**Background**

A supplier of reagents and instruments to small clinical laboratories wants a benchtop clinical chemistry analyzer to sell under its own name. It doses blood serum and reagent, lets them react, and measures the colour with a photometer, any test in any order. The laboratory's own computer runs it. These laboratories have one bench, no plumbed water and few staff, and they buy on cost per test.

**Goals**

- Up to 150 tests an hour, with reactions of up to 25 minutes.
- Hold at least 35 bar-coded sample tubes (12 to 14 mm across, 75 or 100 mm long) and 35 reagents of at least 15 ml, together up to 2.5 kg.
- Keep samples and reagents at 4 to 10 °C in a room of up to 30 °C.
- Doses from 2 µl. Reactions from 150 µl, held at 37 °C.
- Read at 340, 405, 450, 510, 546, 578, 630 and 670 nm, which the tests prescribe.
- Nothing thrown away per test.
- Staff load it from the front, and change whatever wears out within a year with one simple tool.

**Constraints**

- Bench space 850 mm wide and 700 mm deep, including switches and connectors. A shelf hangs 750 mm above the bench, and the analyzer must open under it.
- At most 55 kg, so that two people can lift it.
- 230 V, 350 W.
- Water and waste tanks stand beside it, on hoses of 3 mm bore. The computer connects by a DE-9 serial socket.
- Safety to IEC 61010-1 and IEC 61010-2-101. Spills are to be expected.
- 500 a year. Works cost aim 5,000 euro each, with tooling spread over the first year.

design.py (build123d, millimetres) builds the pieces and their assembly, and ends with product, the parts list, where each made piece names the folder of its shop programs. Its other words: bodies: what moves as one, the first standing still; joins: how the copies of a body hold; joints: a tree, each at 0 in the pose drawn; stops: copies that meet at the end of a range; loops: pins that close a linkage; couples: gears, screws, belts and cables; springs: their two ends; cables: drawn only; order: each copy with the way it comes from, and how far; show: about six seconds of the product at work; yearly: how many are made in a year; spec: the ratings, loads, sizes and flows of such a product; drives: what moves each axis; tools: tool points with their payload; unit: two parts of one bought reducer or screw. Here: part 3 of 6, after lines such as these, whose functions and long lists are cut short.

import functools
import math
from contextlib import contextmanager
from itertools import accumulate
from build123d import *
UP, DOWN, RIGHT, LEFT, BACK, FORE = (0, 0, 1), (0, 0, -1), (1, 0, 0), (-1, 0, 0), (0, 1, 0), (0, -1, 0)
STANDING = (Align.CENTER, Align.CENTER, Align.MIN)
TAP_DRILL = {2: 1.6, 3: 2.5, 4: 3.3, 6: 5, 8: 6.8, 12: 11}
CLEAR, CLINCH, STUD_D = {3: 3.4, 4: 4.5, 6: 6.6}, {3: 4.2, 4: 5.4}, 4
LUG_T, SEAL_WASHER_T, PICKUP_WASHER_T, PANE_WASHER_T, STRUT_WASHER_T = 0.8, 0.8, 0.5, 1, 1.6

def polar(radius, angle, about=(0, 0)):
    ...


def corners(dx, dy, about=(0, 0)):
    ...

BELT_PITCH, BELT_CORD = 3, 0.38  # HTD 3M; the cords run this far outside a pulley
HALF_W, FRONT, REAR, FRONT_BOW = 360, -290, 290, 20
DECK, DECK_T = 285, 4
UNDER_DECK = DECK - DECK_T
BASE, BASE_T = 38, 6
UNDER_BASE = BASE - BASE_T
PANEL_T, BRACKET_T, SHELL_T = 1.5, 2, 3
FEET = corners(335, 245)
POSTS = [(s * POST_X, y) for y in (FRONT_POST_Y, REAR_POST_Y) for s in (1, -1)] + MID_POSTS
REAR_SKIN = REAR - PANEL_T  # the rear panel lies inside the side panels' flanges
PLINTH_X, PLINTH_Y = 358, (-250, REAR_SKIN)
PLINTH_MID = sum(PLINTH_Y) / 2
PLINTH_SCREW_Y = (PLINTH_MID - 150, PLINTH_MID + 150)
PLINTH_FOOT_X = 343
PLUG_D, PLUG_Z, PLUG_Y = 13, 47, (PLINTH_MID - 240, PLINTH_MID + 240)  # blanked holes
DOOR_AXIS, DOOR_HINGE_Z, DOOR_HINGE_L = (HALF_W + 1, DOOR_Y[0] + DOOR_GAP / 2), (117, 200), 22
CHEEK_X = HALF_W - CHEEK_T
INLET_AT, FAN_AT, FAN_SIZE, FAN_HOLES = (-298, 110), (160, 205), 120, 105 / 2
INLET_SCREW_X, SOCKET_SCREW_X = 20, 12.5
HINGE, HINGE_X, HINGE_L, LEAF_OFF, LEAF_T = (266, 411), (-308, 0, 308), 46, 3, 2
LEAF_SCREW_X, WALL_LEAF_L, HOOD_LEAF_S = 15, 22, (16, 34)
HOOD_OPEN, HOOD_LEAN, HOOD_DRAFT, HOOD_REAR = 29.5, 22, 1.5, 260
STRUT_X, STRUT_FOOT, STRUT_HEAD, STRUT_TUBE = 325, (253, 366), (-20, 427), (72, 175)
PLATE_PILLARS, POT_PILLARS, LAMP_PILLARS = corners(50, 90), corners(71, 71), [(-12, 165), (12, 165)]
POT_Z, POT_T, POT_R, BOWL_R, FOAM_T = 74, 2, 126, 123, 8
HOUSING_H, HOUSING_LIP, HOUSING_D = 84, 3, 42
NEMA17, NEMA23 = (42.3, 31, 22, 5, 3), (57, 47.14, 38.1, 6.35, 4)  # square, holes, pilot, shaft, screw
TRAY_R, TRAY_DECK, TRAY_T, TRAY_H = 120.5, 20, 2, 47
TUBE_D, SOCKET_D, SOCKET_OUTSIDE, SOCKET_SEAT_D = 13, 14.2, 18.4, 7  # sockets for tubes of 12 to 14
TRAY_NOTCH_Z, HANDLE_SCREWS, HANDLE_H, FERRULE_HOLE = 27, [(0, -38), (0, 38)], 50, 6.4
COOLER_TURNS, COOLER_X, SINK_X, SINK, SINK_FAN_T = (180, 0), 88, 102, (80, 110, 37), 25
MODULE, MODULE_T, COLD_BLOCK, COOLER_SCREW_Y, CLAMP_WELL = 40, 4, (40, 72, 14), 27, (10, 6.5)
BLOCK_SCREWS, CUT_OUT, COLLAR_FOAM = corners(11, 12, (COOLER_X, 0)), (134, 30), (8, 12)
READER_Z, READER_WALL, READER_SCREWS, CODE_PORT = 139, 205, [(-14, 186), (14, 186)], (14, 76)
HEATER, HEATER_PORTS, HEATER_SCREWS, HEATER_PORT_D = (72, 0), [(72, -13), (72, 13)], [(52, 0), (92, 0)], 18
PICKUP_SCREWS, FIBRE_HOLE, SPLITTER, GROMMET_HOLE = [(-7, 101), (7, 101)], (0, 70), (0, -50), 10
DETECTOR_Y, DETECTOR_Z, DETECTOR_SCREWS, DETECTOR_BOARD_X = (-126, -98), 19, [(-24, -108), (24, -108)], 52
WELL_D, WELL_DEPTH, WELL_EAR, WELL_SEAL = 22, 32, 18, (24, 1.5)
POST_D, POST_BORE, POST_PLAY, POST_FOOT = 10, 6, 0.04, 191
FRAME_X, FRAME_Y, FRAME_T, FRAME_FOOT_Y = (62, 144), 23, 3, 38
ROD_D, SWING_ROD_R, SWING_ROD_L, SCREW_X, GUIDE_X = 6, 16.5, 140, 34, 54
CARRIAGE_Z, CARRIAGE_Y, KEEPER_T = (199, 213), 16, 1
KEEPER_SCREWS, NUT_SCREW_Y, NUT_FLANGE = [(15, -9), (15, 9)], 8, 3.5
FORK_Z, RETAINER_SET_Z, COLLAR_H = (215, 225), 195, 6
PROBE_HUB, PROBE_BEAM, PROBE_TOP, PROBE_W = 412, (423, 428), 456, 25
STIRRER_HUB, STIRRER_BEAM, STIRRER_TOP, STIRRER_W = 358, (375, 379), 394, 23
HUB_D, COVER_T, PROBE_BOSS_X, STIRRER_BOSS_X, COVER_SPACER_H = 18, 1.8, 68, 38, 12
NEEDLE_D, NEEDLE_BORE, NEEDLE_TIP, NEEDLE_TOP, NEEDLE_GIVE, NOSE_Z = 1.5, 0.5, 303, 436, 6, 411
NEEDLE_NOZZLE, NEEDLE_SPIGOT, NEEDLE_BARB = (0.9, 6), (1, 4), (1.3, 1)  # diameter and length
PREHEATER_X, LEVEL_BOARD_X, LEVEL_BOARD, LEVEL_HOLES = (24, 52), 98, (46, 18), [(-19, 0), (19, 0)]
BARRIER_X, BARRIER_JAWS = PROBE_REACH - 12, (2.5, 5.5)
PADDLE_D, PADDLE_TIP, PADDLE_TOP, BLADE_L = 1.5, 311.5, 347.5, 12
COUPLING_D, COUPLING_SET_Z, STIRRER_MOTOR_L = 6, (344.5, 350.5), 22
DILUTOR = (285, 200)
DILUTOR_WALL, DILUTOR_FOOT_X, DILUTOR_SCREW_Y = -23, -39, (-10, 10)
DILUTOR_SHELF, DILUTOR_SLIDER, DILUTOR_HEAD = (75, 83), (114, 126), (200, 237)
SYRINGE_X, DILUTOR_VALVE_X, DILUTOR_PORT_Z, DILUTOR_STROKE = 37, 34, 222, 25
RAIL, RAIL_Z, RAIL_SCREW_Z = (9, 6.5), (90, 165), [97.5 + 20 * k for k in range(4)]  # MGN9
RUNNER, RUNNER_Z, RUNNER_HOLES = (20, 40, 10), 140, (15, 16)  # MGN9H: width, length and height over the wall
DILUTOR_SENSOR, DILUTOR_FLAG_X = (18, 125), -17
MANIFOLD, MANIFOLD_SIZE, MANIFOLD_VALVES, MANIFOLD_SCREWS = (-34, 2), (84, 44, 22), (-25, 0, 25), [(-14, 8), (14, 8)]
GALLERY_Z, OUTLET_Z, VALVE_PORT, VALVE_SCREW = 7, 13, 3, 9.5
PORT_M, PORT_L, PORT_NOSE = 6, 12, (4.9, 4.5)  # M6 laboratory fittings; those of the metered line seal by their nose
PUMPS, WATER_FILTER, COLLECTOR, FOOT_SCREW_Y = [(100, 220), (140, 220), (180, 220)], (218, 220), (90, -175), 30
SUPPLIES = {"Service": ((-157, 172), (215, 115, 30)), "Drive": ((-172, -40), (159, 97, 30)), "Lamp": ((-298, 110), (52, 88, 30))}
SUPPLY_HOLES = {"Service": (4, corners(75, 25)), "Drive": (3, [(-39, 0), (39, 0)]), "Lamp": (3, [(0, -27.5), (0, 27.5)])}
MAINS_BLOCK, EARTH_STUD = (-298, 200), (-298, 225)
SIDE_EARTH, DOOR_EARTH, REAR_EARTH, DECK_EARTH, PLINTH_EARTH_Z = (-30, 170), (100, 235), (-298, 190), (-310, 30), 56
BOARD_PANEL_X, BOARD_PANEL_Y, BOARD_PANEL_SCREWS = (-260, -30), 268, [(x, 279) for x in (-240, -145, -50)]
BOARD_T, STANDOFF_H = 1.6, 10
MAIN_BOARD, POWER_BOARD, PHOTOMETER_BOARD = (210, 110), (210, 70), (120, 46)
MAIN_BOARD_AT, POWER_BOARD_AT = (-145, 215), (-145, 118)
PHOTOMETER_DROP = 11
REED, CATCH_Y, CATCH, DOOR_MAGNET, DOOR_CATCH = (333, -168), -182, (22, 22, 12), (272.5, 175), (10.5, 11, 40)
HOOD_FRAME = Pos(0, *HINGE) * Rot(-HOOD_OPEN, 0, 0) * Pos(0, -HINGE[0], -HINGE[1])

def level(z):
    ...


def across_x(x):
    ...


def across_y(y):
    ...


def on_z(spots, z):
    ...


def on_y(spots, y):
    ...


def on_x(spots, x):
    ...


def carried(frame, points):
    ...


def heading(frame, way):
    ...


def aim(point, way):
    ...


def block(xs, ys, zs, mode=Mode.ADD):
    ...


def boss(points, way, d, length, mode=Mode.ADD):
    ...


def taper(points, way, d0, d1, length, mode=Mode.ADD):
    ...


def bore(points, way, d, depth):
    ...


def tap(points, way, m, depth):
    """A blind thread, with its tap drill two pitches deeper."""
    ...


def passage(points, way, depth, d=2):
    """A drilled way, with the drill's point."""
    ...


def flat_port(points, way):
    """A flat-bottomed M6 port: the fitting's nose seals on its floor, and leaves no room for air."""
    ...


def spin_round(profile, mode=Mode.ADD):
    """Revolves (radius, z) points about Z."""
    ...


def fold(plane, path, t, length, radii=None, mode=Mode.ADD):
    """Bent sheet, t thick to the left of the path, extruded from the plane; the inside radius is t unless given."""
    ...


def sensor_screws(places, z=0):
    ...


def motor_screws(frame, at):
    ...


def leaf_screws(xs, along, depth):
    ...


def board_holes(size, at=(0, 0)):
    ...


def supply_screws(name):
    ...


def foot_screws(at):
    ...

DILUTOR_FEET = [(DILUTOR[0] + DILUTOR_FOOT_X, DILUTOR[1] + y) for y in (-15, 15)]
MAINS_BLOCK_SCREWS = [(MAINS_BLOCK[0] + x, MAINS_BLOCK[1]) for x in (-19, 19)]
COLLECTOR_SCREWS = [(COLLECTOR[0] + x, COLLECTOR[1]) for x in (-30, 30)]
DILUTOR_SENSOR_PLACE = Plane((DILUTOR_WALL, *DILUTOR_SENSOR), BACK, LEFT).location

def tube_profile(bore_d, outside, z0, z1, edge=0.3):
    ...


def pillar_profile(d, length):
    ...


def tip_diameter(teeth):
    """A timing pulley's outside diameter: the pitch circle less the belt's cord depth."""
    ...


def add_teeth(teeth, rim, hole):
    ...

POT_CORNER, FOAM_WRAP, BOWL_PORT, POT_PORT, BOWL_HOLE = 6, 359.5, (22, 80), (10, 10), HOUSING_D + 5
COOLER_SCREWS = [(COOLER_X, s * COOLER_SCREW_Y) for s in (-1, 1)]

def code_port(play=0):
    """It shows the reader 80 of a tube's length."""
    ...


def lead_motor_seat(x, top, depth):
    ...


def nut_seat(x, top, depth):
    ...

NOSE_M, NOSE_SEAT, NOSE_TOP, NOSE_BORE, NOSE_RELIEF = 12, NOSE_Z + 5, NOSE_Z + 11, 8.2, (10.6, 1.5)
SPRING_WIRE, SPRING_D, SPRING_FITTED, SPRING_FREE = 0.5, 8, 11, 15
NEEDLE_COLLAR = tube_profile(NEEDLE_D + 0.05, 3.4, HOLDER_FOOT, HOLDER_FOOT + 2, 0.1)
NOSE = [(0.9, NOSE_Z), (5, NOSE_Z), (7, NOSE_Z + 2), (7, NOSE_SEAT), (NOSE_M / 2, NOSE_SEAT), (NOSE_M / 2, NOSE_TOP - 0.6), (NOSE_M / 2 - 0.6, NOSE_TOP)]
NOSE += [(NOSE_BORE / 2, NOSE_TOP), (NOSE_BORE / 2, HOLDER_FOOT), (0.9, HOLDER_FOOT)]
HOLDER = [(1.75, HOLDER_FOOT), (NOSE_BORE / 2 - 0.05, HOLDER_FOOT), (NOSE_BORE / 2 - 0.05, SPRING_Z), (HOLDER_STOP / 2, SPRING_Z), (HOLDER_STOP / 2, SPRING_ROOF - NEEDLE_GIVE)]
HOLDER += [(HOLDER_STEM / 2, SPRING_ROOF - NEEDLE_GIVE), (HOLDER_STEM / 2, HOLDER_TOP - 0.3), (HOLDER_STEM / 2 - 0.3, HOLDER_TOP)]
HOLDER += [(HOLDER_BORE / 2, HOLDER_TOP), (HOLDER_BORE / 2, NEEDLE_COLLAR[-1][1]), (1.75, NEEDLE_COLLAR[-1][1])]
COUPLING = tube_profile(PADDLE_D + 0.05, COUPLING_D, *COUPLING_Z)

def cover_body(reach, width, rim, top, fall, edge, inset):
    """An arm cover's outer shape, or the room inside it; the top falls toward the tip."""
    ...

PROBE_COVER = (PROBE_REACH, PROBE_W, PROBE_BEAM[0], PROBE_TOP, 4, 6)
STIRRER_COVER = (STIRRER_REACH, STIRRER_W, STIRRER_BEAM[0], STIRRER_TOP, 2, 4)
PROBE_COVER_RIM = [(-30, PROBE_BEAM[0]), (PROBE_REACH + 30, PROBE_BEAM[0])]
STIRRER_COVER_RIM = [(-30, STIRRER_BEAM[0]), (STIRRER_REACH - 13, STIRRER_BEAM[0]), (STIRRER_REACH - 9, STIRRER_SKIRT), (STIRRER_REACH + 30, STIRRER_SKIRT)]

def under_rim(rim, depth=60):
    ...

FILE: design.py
def arm_cover(sizes, rim, boss_x, seat):
    reach, _, _, top, fall, _ = sizes
    height = top - fall * boss_x / reach - COVER_T - seat
    with BuildPart() as cover:
        add(cover_body(*sizes, 0))
        add(cover_body(*sizes, COVER_T), mode=Mode.SUBTRACT)
        add(under_rim(rim), mode=Mode.SUBTRACT)
        taper([(boss_x, 0, seat)], UP, 5.4, 5.4 + height / 40, height + 0.5)
        taper([(boss_x, 0, seat)], UP, 2.35, 2.35 - height / 100, height - 1, Mode.SUBTRACT)
    return cover.part


def make_probe_cover():
    return arm_cover(PROBE_COVER, PROBE_COVER_RIM, PROBE_BOSS_X, PROBE_BEAM[1] + COVER_SPACER_H)


def make_stirrer_cover():
    return arm_cover(STIRRER_COVER, STIRRER_COVER_RIM, STIRRER_BOSS_X, STIRRER_BEAM[1])


def make_probe_nose():
    with BuildPart() as nose:
        spin_round(NOSE)
        root, width = NOSE_RELIEF
        spin_round([(root / 2, NOSE_SEAT), (NOSE_M, NOSE_SEAT), (NOSE_M, NOSE_SEAT + width), (root / 2, NOSE_SEAT + width)], Mode.SUBTRACT)
    return nose.part


def make_needle_holder():
    with BuildPart() as holder:
        spin_round(HOLDER)
    return holder.part


def make_needle_collar():
    with BuildPart() as collar:
        spin_round(NEEDLE_COLLAR)
    return collar.part


def make_needle():
    """A fine nozzle for doses of 2 microlitres, and a barbed spigot for the tube of 1.0 bore."""
    with BuildPart() as needle:
        boss([(0, 0, NEEDLE_TIP)], UP, *NEEDLE_NOZZLE)
        boss([(0, 0, NEEDLE_TIP + NEEDLE_NOZZLE[1])], UP, NEEDLE_D, NEEDLE_TOP - NEEDLE_TIP - NEEDLE_NOZZLE[1] - NEEDLE_SPIGOT[1])
        boss([(0, 0, NEEDLE_TOP)], DOWN, *NEEDLE_SPIGOT)
        boss([(0, 0, NEEDLE_TOP - NEEDLE_BARB[1])], DOWN, *NEEDLE_BARB)
        bore([(0, 0, NEEDLE_TIP)], UP, NEEDLE_BORE, NEEDLE_TOP - NEEDLE_TIP)
    return needle.part


def make_needle_spring():
    with BuildPart() as spring:
        boss([(0, 0, 0)], UP, SPRING_D, SPRING_FITTED)
        bore([(0, 0, 0)], UP, SPRING_D - 2 * SPRING_WIRE, SPRING_FITTED)
    return spring.part


def make_paddle_coupling():
    with BuildPart() as coupling:
        spin_round(COUPLING)
        bore([(COUPLING_D / 2, 0, z) for z in COUPLING_SET_Z], LEFT, 2, COUPLING_D / 2 - 0.2)
    return coupling.part


def make_paddle():
    shank = PADDLE_TIP + BLADE_L + 1.2 * PADDLE_D
    with BuildPart() as paddle:
        for z, wide, thick in ((PADDLE_TIP, 1.96, 0.4), (PADDLE_TIP + BLADE_L, 1.96, 0.4), (shank, 1.04, 1.02)):
            with BuildSketch(level(z)):
                SlotOverall(wide * PADDLE_D, thick * PADDLE_D)
        loft(ruled=True)
        boss([(0, 0, shank)], UP, PADDLE_D, PADDLE_TOP - shank)
    return paddle.part


WELL_EAR_T, WELL_SPIGOT, WELL_GROOVE = 2.5, 9, (2, 1.15)
WELL_PORTS = [(0, 2, 4.2), (7, 3, 5.2)]  # feed and drain: place, bore and spigot
WELL_SEAL_R = sum(WELL_SEAL) / 2


def make_wash_well():
    """A fed middle cup that overflows into a basin. Its jet gives 2.5 ml/s, and the drain takes 7 by gravity alone."""
    r, floor, (width, depth) = WELL_D / 2, -WELL_DEPTH, WELL_GROOVE
    with BuildPart() as well:
        with BuildSketch(level(-WELL_EAR_T)):
            SlotCenterToCenter(2 * WELL_EAR, 9)
            Circle(WELL_SEAL_R + 2.5)
        extrude(amount=WELL_EAR_T)
        spin_round([(0, floor), (r - 0.4, floor), (r, -WELL_EAR_T), (r - 0.1, DECK_T), (0, DECK_T)])
        inner, outer = WELL_SEAL_R - width / 2, WELL_SEAL_R + width / 2
        spin_round([(inner, -depth), (outer, -depth), (outer, 0), (inner, 0)], Mode.SUBTRACT)
        taper([(0, 0, floor + 1.5)], UP, WELL_D - 3.8, WELL_D - 3, WELL_DEPTH + DECK_T - 1.5, Mode.SUBTRACT)
        taper([(0, 0, floor + 1.5)], UP, 9.4, 8.8, WELL_DEPTH - 7.5)
        taper([(0, 0, floor + 1.5)], UP, 6, 6.6, WELL_DEPTH - 7.5, Mode.SUBTRACT)
        for y, way, spigot_d in WELL_PORTS:
            taper([(0, y, floor)], DOWN, spigot_d + 0.2, spigot_d - 0.1, WELL_SPIGOT)
            taper([(0, y, floor - WELL_SPIGOT)], UP, way, way + 0.2, WELL_SPIGOT + 1.5, Mode.SUBTRACT)
        bore([(s * WELL_EAR, 0, 0) for s in (-1, 1)], DOWN, CLEAR[3], WELL_EAR_T)
    return well.part


# ---------------------------------------------------------------- dilutor and manifold
DILUTOR_SHELF_SCREWS = [(y, sum(DILUTOR_SHELF) / 2) for y in (-8, 8)]
DILUTOR_HEAD_SCREWS = [(y, sum(DILUTOR_HEAD) / 2) for y in DILUTOR_SCREW_Y]
SLIDER_BACK, SLIDER_HALF, SLIDER_WEB = DILUTOR_WALL + RUNNER[2], 12.5, 5.5
DILUTOR_FLAG_SCREWS = [(x, sum(DILUTOR_SLIDER) / 2) for x in (-8, 8)]
RUNNER_SCREWS = corners(RUNNER_HOLES[0] / 2, RUNNER_HOLES[1] / 2, (0, RUNNER_Z))
RUNNER_STOPS = [(8.5, RUNNER_Z + RUNNER[1] / 2 + 3.5), (8.5, RUNNER_Z - RUNNER[1] / 2 - DILUTOR_STROKE - 3.5)]  # two screw heads


def make_dilutor_bracket():
    y0, y1 = -25, DILUTOR_SENSOR[0] + 20
    with BuildPart() as bracket:
        fold(across_y(y1), [(DILUTOR_FOOT_X - 8, BASE), (DILUTOR_WALL, BASE), (DILUTOR_WALL, DILUTOR_HEAD[1])], FRAME_T, y1 - y0)
        bore(on_x(DILUTOR_SHELF_SCREWS + DILUTOR_HEAD_SCREWS, DILUTOR_WALL) + [(DILUTOR_WALL, 0, z) for z in RAIL_SCREW_Z], LEFT, CLEAR[4], FRAME_T)
        bore(on_x(RUNNER_STOPS, DILUTOR_WALL), LEFT, 4, FRAME_T)
        bore(sensor_screws([DILUTOR_SENSOR_PLACE]), LEFT, 3, FRAME_T)
        bore([(x - DILUTOR[0], y - DILUTOR[1], BASE) for x, y in DILUTOR_FEET], UP, CLEAR[4], FRAME_T)
    return bracket.part


def make_dilutor_shelf():
    with BuildPart() as shelf:
        block((DILUTOR_WALL, -DILUTOR_WALL), (-23, 23), DILUTOR_SHELF)
        lead_motor_seat(0, DILUTOR_SHELF[1], DILUTOR_SHELF[1] - DILUTOR_SHELF[0])
        tap(on_x(DILUTOR_SHELF_SCREWS, DILUTOR_WALL), RIGHT, 4, 8.2)
    return shelf.part


def make_dilutor_slider():
    """On a preloaded rail and a sprung nut it has no play: 2 microlitres are 0.1 of stroke, or ten full steps."""
    (z0, z1), y = DILUTOR_SLIDER, SLIDER_HALF
    with BuildPart() as slider:
        with BuildSketch(level(z0)):
            Polygon((SLIDER_BACK, -y), (24, -y), (SYRINGE_X + 7, -6), (SYRINGE_X + 7, 6), (24, y), (SLIDER_BACK, y), align=None)
        extrude(amount=z1 - z0)
        block((SLIDER_BACK, SLIDER_BACK + SLIDER_WEB), (-y, y), (z1, RUNNER_SCREWS[-1][1] + 4))
        nut_seat(0, z1, z1 - z0)
        bore([(SYRINGE_X, 0, z1)], DOWN, CLEAR[3], z1 - z0)
        bore(on_x(RUNNER_SCREWS, SLIDER_BACK), RIGHT, CLEAR[3], SLIDER_WEB)
        tap(on_y(DILUTOR_FLAG_SCREWS, y), FORE, 3, 6)
    return slider.part


def make_dilutor_flag():
    (z0, z1), y = DILUTOR_SLIDER, SLIDER_HALF
    with BuildPart() as flag:
        fold(level(z0), [(DILUTOR_FLAG_X, DILUTOR_SENSOR[0] + 6), (DILUTOR_FLAG_X, y), (13, y)], KEEPER_T, z1 - z0)
        bore(on_y(DILUTOR_FLAG_SCREWS, y), BACK, CLEAR[3], KEEPER_T)
    return flag.part


DILUTOR_SIDE, DILUTOR_END, DILUTOR_BORE = 21, SYRINGE_X + PORT_L + 3, 2.4
DILUTOR_PORTS = [((DILUTOR_VALVE_X - VALVE_PORT, -DILUTOR_SIDE, DILUTOR_PORT_Z), BACK), ((SYRINGE_X, DILUTOR_SIDE, DILUTOR_PORT_Z), FORE), ((DILUTOR_END, 0, DILUTOR_PORT_Z), LEFT)]


def make_dilutor_head():
    """Water comes in through the valve; syringe, probe and pressure sensor share one passage."""
    (z0, z1), (inlet, probe, sensor) = DILUTOR_HEAD, DILUTOR_PORTS
    with BuildPart() as head:
        block((DILUTOR_WALL, DILUTOR_END), (-DILUTOR_SIDE, DILUTOR_SIDE), DILUTOR_HEAD)
        tap(on_x(DILUTOR_HEAD_SCREWS, DILUTOR_WALL), RIGHT, 4, 11)
        tap([(DILUTOR_VALVE_X, s * VALVE_SCREW, z1) for s in (-1, 1)], DOWN, 3, 7)
        flat_port([(SYRINGE_X, 0, z0)], UP)
        bore([(SYRINGE_X, 0, z1)], DOWN, DILUTOR_BORE, z1 - z0)
        passage([(DILUTOR_VALVE_X - VALVE_PORT, 0, z1)], DOWN, z1 - DILUTOR_PORT_Z + 2)
        tap(inlet[:1], inlet[1], PORT_M, PORT_L + 1.5)
        for point, way in (probe, sensor):
            flat_port([point], way)
        for (point, way), depth in zip(DILUTOR_PORTS, (DILUTOR_SIDE, DILUTOR_SIDE, DILUTOR_END - SYRINGE_X)):
            bore([point], way, 1.6, depth)
    return head.part


def make_manifold():
    length, width, height = MANIFOLD_SIZE
    with BuildPart() as manifold:
        Box(*MANIFOLD_SIZE, align=STANDING)
        bore([(-length / 2, -VALVE_PORT, GALLERY_Z)], RIGHT, TAP_DRILL[PORT_M], length)
        for s in (-1, 1):
            bore([(s * length / 2, -VALVE_PORT, GALLERY_Z)], (-s, 0, 0), PORT_M, PORT_L + 1.5)
        bore([(x, -VALVE_PORT, height) for x in MANIFOLD_VALVES], DOWN, 2, height - GALLERY_Z)
        passage([(x, VALVE_PORT, height) for x in MANIFOLD_VALVES], DOWN, height - OUTLET_Z + 2)
        outlets = [(x, width / 2, OUTLET_Z) for x in MANIFOLD_VALVES]
        tap(outlets, FORE, PORT_M, PORT_L + 1.5)
        bore(outlets, FORE, 1.6, width / 2 - VALVE_PORT)
        tap([(x + s * VALVE_SCREW, 0, height) for x in MANIFOLD_VALVES for s in (-1, 1)], DOWN, 3, 7)
        tap(on_z(MANIFOLD_SCREWS, 0), UP, 4, 11.2)
    return manifold.part


# ---------------------------------------------------------------- boards
STANDOFFS = board_holes(MAIN_BOARD, MAIN_BOARD_AT) + board_holes(POWER_BOARD, POWER_BOARD_AT)
PHOTOMETER_HOLES = [(s * DETECTOR_BOARD_X, -PHOTOMETER_DROP) for s in (-1, 1)]


def row(names, x, pitch, y):
    return {name: (x + pitch * k, y) for k, name in enumerate(names)}


STEPPERS = ["ring", "stirrer lift", "stirrer swing", "carousel", "probe lift", "probe swing", "dilutor"]
SLOT_SENSORS = [f"Slot sensor-{k}" for k in range(1, 12)]
SWITCHED = ["air heater", "paddle", "preheater", *(f"Valve-{k}" for k in (1, 2, 3, 4)), *(f"Pump-{k}" for k in (1, 2, 3))]
MAIN_PLUGS = row(["supply", *STEPPERS], -84, 24, -42) | row(["pot", *SLOT_SENSORS, "pressure", "reed"], -91, 14, 40)
MAIN_PLUGS |= {"photometer": (-84, 20), "link": (-82, 2), "host": (88, 22), "floats": (72, 22), "reader": (88, 4), "level": (70, 4)}
MAIN_PLUGS |= {"door": (56, 4), "lamp": (44, 4)}
POWER_PLUGS = row(SWITCHED, -81, 18, 22) | {"supply": (-86, -20), "link": (-56, -22)}
POWER_PLUGS |= row(["Cooling module-1", "Cooling module-2", "bowl", "Fan sink-1", "Fan sink-2", "Rear fan-1", "blower", "window"], -28, 16, -20)
PHOTOMETER_PLUG, LEVEL_PLUG, BARRIER_PLUG, NEEDLE_PAD = (0, 17), (-10, 4.5), (9, 4.5), (12, -5)


def make_board_panel():
    x0, x1 = BOARD_PANEL_X
    with BuildPart() as panel:
        fold(across_x(x0), [(BOARD_PANEL_Y, UNDER_DECK - 4), (BOARD_PANEL_Y, BASE), (REAR_SKIN - 2 * PANEL_T, BASE)], PANEL_T, x1 - x0)
        bore(on_y(STANDOFFS, BOARD_PANEL_Y), BACK, 4.2, PANEL_T)
        bore(on_z(BOARD_PANEL_SCREWS, BASE), UP, CLEAR[4], PANEL_T)
    return panel.part


def board(size, holes):
    with BuildPart() as laminate:
        Box(*size, BOARD_T, align=STANDING)
        bore(on_z(holes, 0), UP, 3.2, BOARD_T)
    return laminate.part


def make_main_board():
    return board(MAIN_BOARD, board_holes(MAIN_BOARD))


def make_power_board():
    return board(POWER_BOARD, board_holes(POWER_BOARD))


def make_photometer_board():
    return board(PHOTOMETER_BOARD, PHOTOMETER_HOLES)


def make_level_board():
    return board(LEVEL_BOARD, LEVEL_HOLES)


# ---------------------------------------------------------------- standard parts
KEY = {3: 2.5, 4: 3, 5: 4}
ORIGIN = [(0, 0, 0)]


def hexagon(across, z0, z1, mode=Mode.ADD):
    with BuildSketch(level(z0)) as flats:
        RegularPolygon(across / 2, 6, major_radius=False)
    extrude(flats.sketch, z1 - z0, mode=mode)


def shank(d, length):
    return [(0, -length), (0.4 * d, -length), (d / 2, 0.1 * d - length), (d / 2, 0)]


def make_cap_screw(m, length):
    head = {3: 5.5, 4: 7}[m]
    with BuildPart() as screw:
        spin_round(shank(m, length) + [(head / 2, 0), (head / 2, m), (0, m)])
        hexagon(KEY[m], m / 2, m, Mode.SUBTRACT)
    return screw.part


def make_button_screw(m, length):
    r, h = 0.95 * m, 0.55 * m
    with BuildPart() as screw:
        spin_round(shank(m, length) + [(r, 0), (r, 0.2 * h), (0.78 * r, 0.7 * h), (0.45 * r, h), (0, h)])
        hexagon(KEY[m] - 0.5, 0.3 * h, h, Mode.SUBTRACT)
    return screw.part


def make_countersunk_screw(m, length):
    with BuildPart() as screw:
        spin_round(shank(m, length)[:3] + [(m / 2, -0.62 * m), (1.12 * m, 0), (0, 0)])
        hexagon(KEY[m] - 0.5, -m / 2, 0, Mode.SUBTRACT)
    return screw.part


def make_set_screw(m, length):
    with BuildPart() as screw:
        spin_round(shank(m, length) + [(0, 0)])
        hexagon(m / 2, -0.4 * length, 0, Mode.SUBTRACT)
    return screw.part


def make_tapping_screw(d, length):
    r, h = 0.945 * d, 0.83 * d
    with BuildPart() as screw:
        spin_round([(0, -length), (0.1 * d, -length), (d / 2, 0.8 * d - length), (d / 2, 0), (r, 0), (r, h / 2), (0.66 * r, h), (0, h)])
        for xs, ys in (((-0.5 * d, 0.5 * d), (-0.4, 0.4)), ((-0.4, 0.4), (-0.5 * d, 0.5 * d))):
            block(xs, ys, (h / 2, h), Mode.SUBTRACT)
    return screw.part


def make_thumb_screw(m, length):
    with BuildPart() as screw:
        spin_round(shank(m, length) + [(m, 0), (m, 0.5), (2 * m, 0.5), (2 * m, m), (0, m)])
    return screw.part


def make_captive_screw(m, length):
    """The screw stays in its ferrule, whose knurl is pressed into the tray."""
    knurl = FERRULE_HOLE / 2 + 0.04
    with BuildPart() as screw:
        spin_round(shank(m, length)[:3] + [(m / 2, 0.2 - TRAY_T), (knurl, 0.2 - TRAY_T), (knurl, 0), (5, 0), (5, 5), (6.5, 5), (6.5, 14), (5.5, 15), (0, 15)])
    return screw.part

STRUT_SHOULDER = 20


def make_shoulder_screw():
    with BuildPart() as screw:
        spin_round(shank(6, 11) + [(3.99, 0), (3.99, STRUT_SHOULDER), (6.5, STRUT_SHOULDER), (6.5, STRUT_SHOULDER + 5.5), (0, STRUT_SHOULDER + 5.5)])
        hexagon(4, STRUT_SHOULDER + 2, STRUT_SHOULDER + 5.5, Mode.SUBTRACT)
    return screw.part


def make_nut(m, across, height):
    with BuildPart() as nut:
        hexagon(across, 0, height)
        bore(ORIGIN, UP, m, height)
    return nut.part


def make_lock_nut(m, across, height, collar):
    with BuildPart() as nut:
        hexagon(across, 0, height)
        taper([(0, 0, height)], UP, 0.94 * across, 0.8 * across, collar)
        bore(ORIGIN, UP, m, height + collar)
    return nut.part


def make_clinch_stud():
    with BuildPart() as stud:
        spin_round([(0, 0), (STUD_D / 2, 0), (STUD_D / 2, 9.5), (1.55, 10), (0, 10)])
    return stud.part


def make_ring(bore_d, outside, length):
    with BuildPart() as ring:
        boss(ORIGIN, UP, outside, length)
        bore(ORIGIN, UP, bore_d, length)
    return ring.part


def make_rod(d, length):
    with BuildPart() as rod:
        spin_round(pillar_profile(d, length))
    return rod.part


def make_o_ring(bore_d, cord):
    with BuildPart() as ring:
        Torus((bore_d + cord) / 2, cord / 2)
    return ring.part


def race(size):
    return size[0] + 0.32 * (size[1] - size[0])


def make_inner_ring(size):
    return make_ring(size[0], race(size), size[2])


def make_outer_ring(size):
    with BuildPart() as ring:
        spin_round(tube_profile(race(size) + 0.6, size[1], 0, size[2]))
    return ring.part


def make_clinch_nut(m):
    r, shank_r, body_r = m / 2, CLINCH[m] / 2, {3: 3.15, 4: 3.95}[m]
    with BuildPart() as nut:
        spin_round([(r, -0.9), (shank_r, -0.9), (shank_r, 0), (body_r, 0), (body_r, m / 2), (r, m / 2)])
    return nut.part


def make_stop_collar():
    with BuildPart() as collar:
        spin_round(tube_profile(ROD_D + 0.02, 12, 0, COLLAR_H))
        bore([(0, 6, COLLAR_H / 2)], FORE, 3, 4)
    return collar.part


# ---------------------------------------------------------------- bought fittings
def make_foot():
    with BuildPart() as foot:
        spin_round([(0, 0), (11, 0), (12, 1), (14, UNDER_BASE), (4, UNDER_BASE), (4, UNDER_BASE + 10), (0, UNDER_BASE + 10)])
    return foot.part


def make_plinth_plug():
    r = PLUG_D / 2
    with BuildPart() as plug:
        barb = [(r - 1.2, -3.5), (r - 0.4, -3.5), (r + 0.35, -PANEL_T), (r - 0.05, -PANEL_T)]
        spin_round([(0, 0), (r - 1.2, 0), *barb, (r - 0.05, 0), (r + 1, 0), (r + 0.6, 1), (0, 1.6)])
    return plug.part


def hinge_leaf(length, reach, depth, t, screws=()):
    """Turns about X. The fixed leaf hangs down and has the pin; the moving one has the middle knuckle."""
    half, third, side = length / 2, length / 6, math.copysign(1, reach)
    spans = [(-third + 0.1, third - 0.1)] if reach > 0 else [(-half, -third), (third, half)]
    with BuildPart() as leaf:
        block((-half, half), (-depth, t - depth), (side * 3.3, reach))
        for x0, x1 in spans:
            boss([(x0, 0, 0)], RIGHT, 6, x1 - x0)
            block((x0, x1), (-depth, -1.5), (0, side * 3.6))
        boss([(-half, 0, 0)], RIGHT, 3.06 if reach > 0 else 3, length, Mode.SUBTRACT if reach > 0 else Mode.ADD)
        if screws:
            bore(leaf_screws([0], screws, 0), BACK, CLEAR[4], t)
    return leaf.part


def make_wall_leaf():
    return hinge_leaf(HINGE_L, -WALL_LEAF_L, LEAF_OFF, LEAF_T)


def make_hood_leaf():
    return hinge_leaf(HINGE_L, HOOD_LEAF_S[-1] + 7, LEAF_OFF, LEAF_T, HOOD_LEAF_S)


def make_door_leaf(side):
    return hinge_leaf(DOOR_HINGE_L, side * 16, DOOR_AXIS[0] - HALF_W + 2 * PANEL_T, PANEL_T)


STRUT_TOP = carried(HOOD_FRAME, [(0, *STRUT_HEAD)])[0][1:]
STRUT_L = math.dist(STRUT_FOOT, STRUT_TOP)
STRUT_STROKE = STRUT_L - math.dist(STRUT_FOOT, STRUT_HEAD)
STRUT_SEAT = CHEEK_X - BRACKET_T - STRUT_WASHER_T
PISTON = (STRUT_TUBE[0] + 6, STRUT_TUBE[0] + 14)


def strut_eye(z, neck):
    inner, outer = STRUT_SEAT - STRUT_SHOULDER - STRUT_X + 0.2, STRUT_SEAT - STRUT_X - 0.2
    boss([(0, 0, z)], (0, 0, math.copysign(1, neck)), 10, abs(neck))
    boss([(inner, 0, z)], RIGHT, 15, -2 * inner)
    boss([(0, 0, z)], RIGHT, 11, outer)
    bore([(inner, 0, z)], RIGHT, 8.05, STRUT_SHOULDER)


def make_strut_rod():
    with BuildPart() as rod:
        spin_round([(0, 0), (3, 0), (3, PISTON[0]), (6.45, PISTON[0]), (6.45, PISTON[1]), (0, PISTON[1])])
        strut_eye(0, 22)
    return rod.part


def make_strut_tube():
    (z0, z1), end = STRUT_TUBE, STRUT_TUBE[1] - 5  # the gas fills the whole tube
    with BuildPart() as tube:
        spin_round([(3.05, z0), (7.5, z0), (7.5, z1), (3.5, z1 + 3), (3.5, z1 + 22), (5, z1 + 22), (5, STRUT_L - 20), (0, STRUT_L - 20), (0, end), (6.5, end), (6.5, PISTON[0]), (3.05, PISTON[0])])
        strut_eye(STRUT_L, -22)
    return tube.part


def make_hood_magnet():
    """Pulls on the side panel's flange through the deck, and closes the reed switch, which lies beside it where the flange is cut back."""
    width, length, height = CATCH
    with BuildPart() as case:
        with BuildSketch(across_y(length / 2)):
            Polygon((0, 0), (-width, 0), (-width, height), (-height * math.tan(math.radians(HOOD_DRAFT)), height), align=None)
        extrude(amount=length)
    return case.part


def make_door_magnet():
    depth, width, height = DOOR_CATCH
    with BuildPart() as catch:
        block((0, depth), (-width / 2, width / 2), (-height / 2, height / 2))
    return catch.part


def make_tray_handle():
    (_, y0), (_, y1), r = *HANDLE_SCREWS, 4
    with BuildPart() as handle:
        with BuildLine(Plane.YZ):
            FilletPolyline((y0, 0), (y0, HANDLE_H - r), (y1, HANDLE_H - r), (y1, 0), radius=12)
        with BuildSketch():
            with Locations((0, y0)):
                Circle(r)
        sweep()
        bore(on_z(HANDLE_SCREWS, 0), UP, 4, 12)
    return handle.part


def make_rocker_switch():
    with BuildPart() as switch:
        block((-15, 15), (-11, 11), (-22, 0))
        block((-16.5, 16.5), (-12.5, 12.5), (0, 2))
        with BuildSketch(across_y(9)):
            Polygon((-12, 2), (12, 2), (12, 6), (0, 3.4), (-12, 2.6), align=None)
            for s in (-1, 1):  # sprung barbs
                Polygon((s * 15, -7), (s * 15.6, -PANEL_T), (s * 15, -PANEL_T), align=None)
        extrude(amount=18)
    return switch.part


# ---------------------------------------------------------------- bought drive parts
STEPPER_L, BIG_STEPPER_L, LEAD_MOTOR_L, SHAFT_L, LEAD_D = 40, 56, 33, 26, 8
LIFT_SCREW_L, DILUTOR_SCREW_L = 152, 70
PINION_SET_Z, BELT_W = -8, 6


def motor_case(frame, length, shaft):
    square, _, pilot, _, m = frame
    with BuildPart() as case:
        with BuildSketch() as plan:
            Rectangle(square, square)
            chamfer(plan.vertices(), square / 10)
        extrude(amount=-length)
        boss(ORIGIN, UP, pilot, 1.6)
        block((0, square / 2 + 6), (-8, 8), (-length, 8 - length))  # keyed socket
        bore([(0, 0, 2)], DOWN, shaft + 0.06, length)
        bore([(0, 0, -7.95)], DOWN, square / 2 + 0.4, length - 15.9)
        bore(on_z(motor_screws(frame, (0, 0)), 0), DOWN, m, 2 * m - 0.5)
    return case.part


def motor_rotor(frame, length, shaft, reach, flat=True):
    with BuildPart() as rotor:
        boss([(0, 0, 3 - length)], UP, shaft, length - 3 + reach)
        boss([(0, 0, -8)], DOWN, frame[0] / 2, length - 16)
        if flat:
            block((shaft / 2 - 0.5, shaft), (-shaft, shaft), (4, reach), Mode.SUBTRACT)
    return rotor.part


def make_stepper_case(frame, length):
    return motor_case(frame, length, frame[3])


def make_stepper_rotor(frame, length):
    return motor_rotor(frame, length, frame[3], SHAFT_L)


def make_lead_motor_case():
    return motor_case(NEMA17, LEAD_MOTOR_L, LEAD_D)


def make_lead_screw(length):
    return motor_rotor(NEMA17, LEAD_MOTOR_L, LEAD_D, length, False)


def make_lead_nut(length):
    with BuildPart() as nut:
        spin_round([(LEAD_D / 2 + 0.05, -NUT_FLANGE), (11, -NUT_FLANGE), (11, 0), (5.1, 0), (5.1, length), (LEAD_D / 2 + 0.05, length)])
        bore([(0, s * NUT_SCREW_Y, 0) for s in (-1, 1)], DOWN, 3, NUT_FLANGE)
    return nut.part


def make_dilutor_rail():
    with BuildPart() as rail:
        block((0, RAIL[1]), (-RAIL[0] / 2, RAIL[0] / 2), RAIL_Z)
        for s in (-1, 1):  # ball tracks
            block((4, 5.5), (s * (RAIL[0] / 2 - 0.8), s * RAIL[0]), RAIL_Z, Mode.SUBTRACT)
        bore([(0, 0, z) for z in RAIL_SCREW_Z], RIGHT, 4, RAIL[1])
    return rail.part


def make_dilutor_runner():
    (width, length, height), half = RUNNER, RAIL[0] / 2 + 0.03
    zs = (RUNNER_Z - length / 2, RUNNER_Z + length / 2)
    with BuildPart() as runner:
        block((2, height), (-width / 2, width / 2), zs)
        block((0, RAIL[1] + 0.03), (-half, half), zs, Mode.SUBTRACT)
        for s in (-1, 1):  # rows of balls
            block((4.03, 5.47), (s * (half - 0.8), s * half), zs)
        bore(on_x(RUNNER_SCREWS, height), LEFT, 3, 3)
    return runner.part


def make_pinion(teeth, shaft):
    tip, r = tip_diameter(teeth) / 2, shaft / 2 + 0.01
    with BuildPart() as pinion:
        add_teeth(teeth, (-3.5, 3.5), 2 * r)
        spin_round([(r, 3.5), (tip + 2, 3.5), (tip + 2, 4.5), (r, 4.5)])
        spin_round([(r, -11.5), (7, -11.5), (7, -4.5), (tip + 2, -4.5), (tip + 2, -3.5), (r, -3.5)])
        bore([(7, 0, PINION_SET_Z)], LEFT, 3, 6)
    return pinion.part


def make_belt(teeth, pinion, span):
    """The belt's back; its teeth lie in the pulleys' gaps."""
    with BuildPart() as belt:
        with BuildSketch(level(-BELT_W / 2)):
            for grow, mode in ((0.38 * BELT_PITCH, Mode.ADD), (0, Mode.SUBTRACT)):
                big, small = (tip_diameter(n) / 2 + grow for n in (teeth, pinion))
                turn = math.degrees(math.acos((big - small) / span))
                with BuildLine():
                    wheel = ThreePointArc(polar(big, turn), (-big, 0), polar(big, -turn))
                    driver = ThreePointArc(polar(small, turn, (span, 0)), (span + small, 0), polar(small, -turn, (span, 0)))
                    Line(wheel @ 0, driver @ 0)
                    Line(wheel @ 1, driver @ 1)
                make_face(mode=mode)
        extrude(amount=BELT_W)
    return belt.part


SENSOR_EAR = 3


def make_slot_sensor():
    with BuildPart() as sensor:
        block((0, 17), (-3, 3), (-13, 0))
        block((10, 17), (-13, 13), (-SENSOR_EAR, 0))
        block((0, 9), (-3, 3), (-9, -4), Mode.SUBTRACT)
        bore(sensor_screws([Location()]), DOWN, 3.2, SENSOR_EAR)
    return sensor.part


def make_stirrer_motor():
    with BuildPart() as case:
        boss(ORIGIN, UP, 12, STIRRER_MOTOR_L)
        bore(ORIGIN, UP, PADDLE_D + 0.05, 19)
        bore([(0, 0, 3.95)], UP, 7.4, 12.1)
    return case.part


def make_stirrer_rotor():
    with BuildPart() as rotor:
        boss([(0, 0, -9)], UP, PADDLE_D, 27)
        boss([(0, 0, 4)], UP, 7, 12)
    return rotor.part


# ---------------------------------------------------------------- bought heat, light and fluid parts
HEATER_H, SPACER_H, VALVE_EAR, FOOT_T, BARB_L = 45, 3, 4, 3, 11
READER_D, LAMP_FLANGE, SINK_BASE, CUT_OUT_R, CLAMP_WASHER_T, AIR_STEM = 30, 2, 9, 6, 1, 24


def fan(size, z0, z1, blades=7):
    block((-size / 2, size / 2), (-size / 2, size / 2), (z0, z1))
    with BuildSketch(level(z0)) as ways:
        Circle(size / 2 - 2)
        Circle(size / 5, mode=Mode.SUBTRACT)
        with PolarLocations(size / 3, blades):
            Rectangle(size / 2.5, size / 14, rotation=20, mode=Mode.SUBTRACT)
    extrude(ways.sketch, z1 - z0, mode=Mode.SUBTRACT)


def make_cooling_module():
    with BuildPart() as module:
        Box(MODULE, MODULE, MODULE_T, align=STANDING)
    return module.part


SINK_HOLES = [(x - SINK_X, y) for x, y in (*COOLER_SCREWS, CUT_OUT)]


def make_fan_sink():
    width, length, height = SINK
    with BuildPart() as sink:
        fan(width, -height - SINK_FAN_T, -height)
        block((-width / 2, width / 2), (-length / 2, length / 2), (-height, 0))
        for k in range(-7, 8):
            block((5.2 * k - 1.8, 5.2 * k + 1.8), (-length / 2, length / 2), (-height, -SINK_BASE), Mode.SUBTRACT)
        bore(on_z(SINK_HOLES, 0), DOWN, 4, SINK_BASE - 0.4)
    return sink.part


def make_cut_out():
    with BuildPart() as switch:
        boss(ORIGIN, UP, 2 * CUT_OUT_R, 8)
        boss(ORIGIN, DOWN, 4, 6)
    return switch.part


def make_port_glass():
    with BuildPart() as glass:
        extrude(code_port(0.1), POT_T)
    return glass.part


def make_grommet():
    r = GROMMET_HOLE / 2
    with BuildPart() as grommet:
        spin_round([(1.5, -2), (r + 0.5, -2), (r + 1, 0), (r, 0), (r, POT_T), (r + 2, POT_T), (r + 1, POT_T + 2), (1.5, POT_T + 2)])
    return grommet.part


def make_air_heater():
    with BuildPart() as heater:
        block((HEATER[0] - 25, HEATER[0] + 25), (-25, 25), (-HEATER_H, 0))
        bore(on_z(HEATER_PORTS, 0), DOWN, HEATER_PORT_D, 34)
        bore([(*HEATER_PORTS[0], -25)], BACK, 17, math.dist(*HEATER_PORTS))
        bore(on_z(HEATER_SCREWS, 0), DOWN, 3, 8)
    return heater.part


def make_thermistor(stem):
    with BuildPart() as probe:
        hexagon(7, 0, 4)
        boss(ORIGIN, DOWN, 2.5, stem)
        boss(ORIGIN, DOWN, 4, 8)
        boss([(0, 0, 4)], UP, 4, 6)
    return probe.part


def make_lamp():
    with BuildPart() as lamp:
        with BuildSketch():
            RectangleRounded(32, 20, 3)
        extrude(amount=LAMP_FLANGE)
        spin_round([(0, -30), (2.5, -29), (4.5, -26), (4.5, -12), (7.9, -12), (7.9, 0), (5, 0), (5, 8), (0, 8)])
        bore([(x, 0, 0) for x, _ in LAMP_PILLARS], UP, CLEAR[3], LAMP_FLANGE)
    return lamp.part


def make_bowl_seal():
    """Drawn free: the housing squeezes its web from 2.9 to 2.5, and condensate stays out of the drive."""
    inner, r = HOUSING_D / 2 - 0.4, BOWL_HOLE / 2
    with BuildPart() as grommet:
        spin_round([(inner, -2), (r + 0.5, -2), (r + 1, 0), (r, 0), (r, POT_T), (r + 2.5, POT_T), (r + 1.5, POT_T + 2), (inner, POT_T + 2)])
    return grommet.part


SPLITTER_H = 24


def make_fibre_splitter():
    with BuildPart() as splitter:
        block((-30, 30), (-8, 8), (0, SPLITTER_H))
        bore(ORIGIN, UP, 4, 8)
    return splitter.part


def make_barcode_reader():
    with BuildPart() as reader:
        block((-20, 20), (-READER_D, 0), (-12, 12))
        bore([(x, 0, 0) for x, _ in READER_SCREWS], FORE, 3, 6)
        bore([(0, -READER_D, 0)], BACK, 12, 1)
    return reader.part


def make_sample_tube(length):
    with BuildPart() as tube:
        for r, mode in ((TUBE_D / 2, Mode.ADD), (TUBE_D / 2 - 0.9, Mode.SUBTRACT)):
            with BuildSketch(Plane.XZ):
                with BuildLine():
                    RadiusArc((0, TUBE_D / 2 - r), (r, TUBE_D / 2), -r)
                    Polyline((r, TUBE_D / 2), (r, length), (0, length), (0, TUBE_D / 2 - r))
                make_face()
            revolve(axis=Axis.Z, mode=mode)
    return tube.part


def make_preheater():
    with BuildPart() as heater:
        block((PREHEATER_X[0] - 6, PREHEATER_X[1] + 6), (-7, 7), (0, 12))
        bore([(x, 0, 0) for x in PREHEATER_X], UP, 3, 5.5)
        bore([(PREHEATER_X[0] - 6, 0, 9)], RIGHT, 1, PREHEATER_X[1])
    return heater.part


def make_collision_barrier():
    with BuildPart() as barrier:
        block((-4, 8), (-5.5, 5.5), (0, 2))
        block((4, 8), (-5.5, 5.5), (0, BARRIER_JAWS[1]))
        for s in (-1, 1):
            block((4, 13), (s * 3, s * 5.5), BARRIER_JAWS)
        bore(ORIGIN, UP, 3.2, 2)
    return barrier.part


BARREL_L, PLUNGER_D, PORT_GAP = 55, 5.05, 1


def nosed_stud():
    """From its shoulder, which stands clear of the port's face, to the nose on the port's floor."""
    d, length = PORT_NOSE
    return [(PORT_M / 2, -PORT_GAP), (PORT_M / 2, PORT_L - length), (d / 2, PORT_L - length), (d / 2, PORT_L)]


def make_syringe_barrel():
    r = PLUNGER_D / 2 + 0.03
    with BuildPart() as barrel:
        spin_round([(r, -BARREL_L), (4.5, -BARREL_L), (4.5, -PORT_GAP), *nosed_stud(), (0.75, PORT_L), (0.75, -2.5), (r, -2.5)])
    return barrel.part


def make_syringe_plunger():
    r, foot = PLUNGER_D / 2, DILUTOR_SLIDER[1] - DILUTOR_HEAD[0]
    with BuildPart() as plunger:
        spin_round([(1.5, foot), (4, foot), (4, foot + 7), (r, foot + 7), (r, -3), (0, -3), (0, foot + 5.5), (1.5, foot + 5.5)])
    return plunger.part


def make_valve():
    with BuildPart() as valve:
        block((-12.3, 12.3), (-8, 8), (0, VALVE_EAR))
        block((-6.5, 6.5), (-8, 8), (0, 28))
        bore([(s * VALVE_SCREW, 0, 0) for s in (-1, 1)], UP, 3.2, VALVE_EAR)
        bore([(0, s * VALVE_PORT, 0) for s in (-1, 1)], UP, 2, 5)
        block((-1.5, 1.5), (-4.5, 4.5), (4, 6), Mode.SUBTRACT)
    return valve.part


def port_fitting(across, height):
    hexagon(across, 0, height)
    boss(ORIGIN, DOWN, PORT_M, PORT_L)


def nosed_fitting(across, height):
    hexagon(across, PORT_GAP, height)
    spin_round([(0, PORT_GAP), *[(r, -z) for r, z in nosed_stud()], (0, -PORT_L)])


def hose_barb(z):
    spin_round([(0, z), (1.7, z), (1.7, z + 4), (2.1, z + 4), (1.6, z + BARB_L - 3), (0, z + BARB_L - 3)])


def make_barb(jet):
    with BuildPart() as barb:
        port_fitting(8, 3)
        hose_barb(3)
        bore([(0, 0, -PORT_L)], UP, jet, 1)
        bore([(0, 0, 1 - PORT_L)], UP, 2, BARB_L + PORT_L)
    return barb.part


def make_tube_fitting():
    with BuildPart() as fitting:
        nosed_fitting(8, BARB_L)
        bore([(0, 0, -PORT_L)], UP, 1.6, BARB_L + PORT_L)
    return fitting.part


def make_port_plug():
    with BuildPart() as plug:
        port_fitting(8, 3)
    return plug.part


def make_pressure_sensor():
    with BuildPart() as sensor:
        nosed_fitting(12, 10)
    return sensor.part


DRAIN_L = 8


def make_bowl_drain():
    """Drawn head down."""
    with BuildPart() as drain:
        spin_round([(0, -0.8), (5.5, -0.8), (6, 0), (PORT_M / 2, 0), (PORT_M / 2, DRAIN_L), (0, DRAIN_L)])
        hose_barb(DRAIN_L)
        bore([(0, 0, -0.8)], UP, 2, DRAIN_L + BARB_L)
    return drain.part


def wet_unit(ports, way, foot=True):
    """A foot with two screw holes, and hose nipples."""
    if foot:
        block((-15, 15), (-FOOT_SCREW_Y - 5, FOOT_SCREW_Y + 5), (0, FOOT_T))
        bore(on_z(foot_screws((0, 0)), 0), UP, CLEAR[4], FOOT_T)
    boss(ports, way, 4, BARB_L)
    bore([tuple(Vector(p) - Vector(way) * 5) for p in ports], way, 2, BARB_L + 5)


PUMP_PORTS, FILTER_PORTS = [(-8, -22, 24), (8, -22, 24)], [(0, -7, 60), (0, 7, 60)]
PUMP_OUT, PUMP_IN = PUMP_PORTS
COLLECTOR_PORTS = [(x, 0, 30) for x in (-14, 0, 14)]  # from the two wells, and to the pump


def make_pump():
    with BuildPart() as pump:
        block((-15, 15), (-22, 22), (0, 34))
        boss([(0, 4, 34)], UP, 27, 30)
        wet_unit(PUMP_PORTS, FORE)
        block((-9, 9), (-19, -15), (22, 26), Mode.SUBTRACT)
    return pump.part


def make_water_filter():
    with BuildPart() as housing:
        boss(ORIGIN, UP, 30, 60)
        wet_unit(FILTER_PORTS, UP)
        bore([(0, 0, 8)], UP, 25, 48)
    return housing.part


def make_drain_collector():
    with BuildPart() as collector:
        block((-22, 22), (-12, 12), (0, 30))
        block((-35, 35), (-6, 6), (0, FOOT_T))
        wet_unit(COLLECTOR_PORTS[2:], UP, False)
        boss(COLLECTOR_PORTS[:2], UP, 5, BARB_L)
        bore([(x, y, z + BARB_L) for x, y, z in COLLECTOR_PORTS[:2]], DOWN, 3.5, BARB_L + 5)
        block((-20, 20), (-10, 10), (3, 27), Mode.SUBTRACT)
        bore([(x - COLLECTOR[0], 0, 0) for x, _ in COLLECTOR_SCREWS], UP, CLEAR[4], FOOT_T)
    return collector.part


BULKHEAD_ENDS = (-22, 15)


def make_bulkhead():
    inner, outer = BULKHEAD_ENDS
    with BuildPart() as union:
        hexagon(14, 0, 4)
        boss(ORIGIN, DOWN, 10, 11)
        boss([(0, 0, inner)], UP, 4, outer - inner)
        bore([(0, 0, inner)], UP, 2, outer - inner)
    return union.part


# ---------------------------------------------------------------- bought electrics
INLET_DEPTH, FAN_T, GUARD_T, SOCKET_DEPTH = 32, 25, 1.6, 10


def make_supply(name):
    at, (length, width, height) = SUPPLIES[name]
    with BuildPart() as supply:
        Box(length, width, height, align=STANDING)
        block((-length / 2, 12 - length / 2), (-width / 2 + 3, width / 2 - 3), (height - 12, height), Mode.SUBTRACT)  # terminals
        bore([(x - at[0], y - at[1], 0) for x, y in supply_screws(name)], UP, SUPPLY_HOLES[name][0], 6)
    return supply.part


def make_mains_block():
    with BuildPart() as terminals:
        block((-23, 23), (-8, 8), (0, FOOT_T))
        block((-15, 15), (-10, 10), (0, 18))
        bore([(x - MAINS_BLOCK[0], 0, 0) for x, _ in MAINS_BLOCK_SCREWS], UP, CLEAR[3], FOOT_T)
    return terminals.part


def make_mains_inlet():
    with BuildPart() as inlet:
        block((-13.8, 13.8), (-23.8, 23.8), (-INLET_DEPTH, 0))
        with BuildSketch():
            RectangleRounded(48, 54, 5)
        extrude(amount=3)
        block((-12, 12), (-21, -5), (-13, 3), Mode.SUBTRACT)  # IEC 60320 C14
        block((-9.5, 9.5), (9, 21), (3, 6))
        bore([(s * INLET_SCREW_X, 0, 0) for s in (-1, 1)], UP, CLEAR[3], 3)
    return inlet.part


def make_rear_fan():
    with BuildPart() as frame:
        fan(FAN_SIZE, 0, FAN_T)
        bore(on_z(corners(FAN_HOLES, FAN_HOLES), 0), UP, 4.3, FAN_T)
    return frame.part


def make_fan_guard():
    holes = corners(FAN_HOLES, FAN_HOLES)
    with BuildPart() as guard:
        with BuildSketch():
            for radius in range(FAN_SIZE // 2 - 3, 10, -7):
                Circle(radius)
                Circle(radius - GUARD_T, mode=Mode.SUBTRACT)
            for turn in (45, 135):
                Rectangle(math.dist(holes[0], holes[-1]), 2 * GUARD_T, rotation=turn)
            with Locations(*holes):
                Circle(4.5)
                Circle(CLEAR[4] / 2, mode=Mode.SUBTRACT)
        extrude(amount=GUARD_T)
    return guard.part


def make_serial_socket():
    with BuildPart() as socket:
        block((-15.5, 15.5), (-6.3, 6.3), (0, 5))
        block((-9.5, 9.5), (-5.4, 5.4), (0, SOCKET_DEPTH))
        with BuildSketch():
            Trapezoid(17, 8, 80)
        extrude(amount=-6)
        bore([(s * SOCKET_SCREW_X, 0, 0) for s in (-1, 1)], UP, 3, 5)
    return socket.part


LUG_END = (9, 0, 10)


def make_earth_lug():
    with BuildPart() as lug:
        boss(ORIGIN, UP, 8, LUG_T)
        block((0, LUG_END[0]), (-2, 2), (0, LUG_T))
        boss([(LUG_END[0], 0, 0)], UP, 4.4, LUG_END[2])
        bore(ORIGIN, UP, 4.3, LUG_T)
    return lug.part


def make_cable_bush():
    with BuildPart() as bush:
        spin_round([(2.4, -4), (POST_BORE / 2 - 0.2, -4), (POST_BORE / 2 + 0.02, -3), (POST_BORE / 2 + 0.02, 0), (4, 0), (4, 1), (2.7, 1), (2.4, 0.5)])
    return bush.part


def make_reed_switch():
    with BuildPart() as reed:
        block((-4, 4), (-14, 14), (-6, 0))
    return reed.part


# ---------------------------------------------------------------- assembly, in the order of work
# Set screws, and the screws of motors, pumps and all that moves, go in with thread-locking fluid; pressed rods with retaining compound.
HERE = Location()


class Bench:
    """Notes where each copy goes, what it moves with, what it is joined to and when it is put in."""

    def __init__(self):
        self.places, self.bodies, self.joins, self.steps = {}, {"frame": []}, [], []
        self.frame, self.body = HERE, "frame"

    @contextmanager
    def at(self, frame=HERE, body=None):
        outer = self.frame, self.body
        self.frame, self.body = self.frame * frame, body or self.body
        yield
        self.frame, self.body = outer

    @contextmanager
    def aside(self, name, way=UP, travel=300):
        outer, self.steps = self.steps, []
        yield
        steps, self.steps = self.steps, outer
        self.steps.append({"group": name, "steps": steps})
        self.step([f"@{name}"], way, travel)

    def copy(self, name, place, body=None):
        self.places.setdefault(name, []).append(self.frame * place)
        copy = f"{name}-{len(self.places[name])}"
        self.bodies.setdefault(body or self.body, []).append(copy)
        return copy

    def step(self, copies, way, travel):
        if way == "wound":
            self.steps.append({"put": copies, "in_place": way})
        elif isinstance(way, list):
            self.steps.append({"put": copies, "path": [[round(v, 3) for v in heading(self.frame, move)] for move in way]})
        else:
            self.steps.append({"put": copies, "from": [round(v, 5) for v in heading(self.frame, way)], "travel": travel})

    def put(self, name, *places, way=UP, travel=100, body=None, **joins):
        copies = [self.copy(name, place, body) for place in places or [HERE]]
        self.joins += [[copy, other, kind] for copy in copies for kind, other in joins.items()]
        self.step(copies, way, travel)
        return copies[0]

    def unit(self, parts, place=HERE, way=UP, travel=100):
        """The parts of one bought unit, each with its body and, if it has one, its own offset."""
        copies = [self.copy(name, place * (offset[0] if offset else HERE), body) for name, body, *offset in parts]
        self.step(copies, way, travel)
        return copies

    def screw(self, name, points, way, travel=None):
        """Drives screws in along way, with their heads on the points."""
        back = tuple(-v for v in way)
        return self.put(name, *[aim(p, back) for p in points], way=back, travel=travel or float(name.split("x")[-1]) + 3)


bench = Bench()
at, aside, put, unit, screw = bench.at, bench.aside, bench.put, bench.unit, bench.screw
FLIP, NUT_H = Rot(180, 0, 0), 3.2
SIDES = ((1, "Right", RIGHT, LEFT), (-1, "Left", LEFT, RIGHT))
BELTS, LEADS, MOTORS, EARTH_LUGS, EARTH_FEET = {}, {}, {}, {}, {}


def spots(points, z=0):
    return [Pos(x, y, z) for x, y in points]


def turned(angle, about=(0, 0)):
    return Pos(*about) * Rot(0, 0, angle) * Pos(-about[0], -about[1])


def fit_bearing(number, z, inner_body, way, travel):
    return unit([(f"Outer ring {number}", None), (f"Inner ring {number}", inner_body)], Pos(0, 0, z), way, travel)[1]


def fit_sensors(places, way=RIGHT):
    for place in places:
        with at(place):
            put("Slot sensor", way=way, travel=30)
            screw("Cap screw M3x8", sensor_screws([HERE], -SENSOR_EAR), UP)


def fit_stepper(joint, size, pinion, place, belt_z):
    """A motor with its pinion, whose shaft points along the place's Z."""
    shaft = (NEMA17 if size == 17 else NEMA23)[3]
    with at(place), aside(f"{joint} motor", DOWN, 60):
        MOTORS[joint] = unit([(f"Stepper {size} case", None), (f"Stepper {size} rotor", f"{joint} rotor")])
        with at(Pos(0, 0, belt_z), f"{joint} rotor"):
            wheel = put(pinion, travel=30)
            screw("Set screw M3x4", [(shaft / 2 + 3.5, 0, PINION_SET_Z)], LEFT, 10)
    return wheel


def fit_lead_motor(joint, kind, x, seat, nut_z, carriage, length):
    """A lead-screw motor under its shelf, whose underside and top are seat."""
    parts = [(f"{kind} motor", None), (f"{kind} screw", f"{joint} rotor"), (f"{kind} nut", carriage, Pos(0, 0, nut_z - seat[0]))]
    case, rotor, nut = unit(parts, Pos(x, 0, seat[0]), DOWN, 170)
    screw(f"Cap screw M3x{length}", on_z(motor_screws(NEMA17, (x, 0)), seat[1]), DOWN)
    MOTORS[joint], LEADS[joint] = [case, rotor], [rotor, nut]


def fit_collar(x, z):
    put("Stop collar", Pos(x, 0, z), travel=200)
    screw("Set screw M3x3", [(x, ROD_D / 2 + 3, z + COLLAR_H / 2)], FORE)


def fit_earth(name, panel, face, t):
    """A stud pressed in from a panel's outside and coated over; face lies on its inside, and the lug points along the face's X."""
    with at(face.location):
        put("Plinth stud" if "plinth" in name else "Clinch stud", Pos(0, 0, -t), way=DOWN, travel=15, press=panel)
        EARTH_LUGS[name] = put("Earth lug", travel=10)
        put("Lock nut M4", Pos(0, 0, LUG_T), travel=10)


def fit_clinch_nuts(m, points, way, sheet):
    put(f"Clinch nut M{m}", *[aim(p, way) for p in points], way=way, travel=5, press=sheet)


def build_chassis():
    put("Base plate")
    with aside("plinth", FORE, 640):
        front = put("Plinth front")
        for turn, name in ((0, "right"), (180, "left")):
            with at(turned(turn, (0, PLINTH_MID))):
                side = put("Plinth side", way=RIGHT, weld=front)
                put("Plinth plug", *[aim((PLINTH_X, y, PLUG_Z), RIGHT) for y in PLUG_Y], way=RIGHT, travel=10, snap=side)
                fit_earth(f"{name} plinth", side, Plane((PLINTH_X - PANEL_T, PLINTH_MID, PLINTH_EARTH_Z), BACK, LEFT), PANEL_T)
    screw("Button screw M4x8", [(s * PLINTH_FOOT_X, y, UNDER_BASE - PANEL_T) for s in (-1, 1) for y in PLINTH_SCREW_Y], UP)
    put("Filter mat", way=DOWN, travel=45, glue=front)  # it hangs on bonded hook strips, and pulls out below for washing
    put("Frame post", *[Pos(x, y) * Rot(0, 0, 90 * (y > 0)) for x, y in POSTS])
    screw("Cap screw M4x16", on_z(POSTS, UNDER_BASE), UP)
    put("Foot", *spots(FEET), way=DOWN, travel=20)
    put("Foot nut", *spots(FEET, BASE), travel=15)
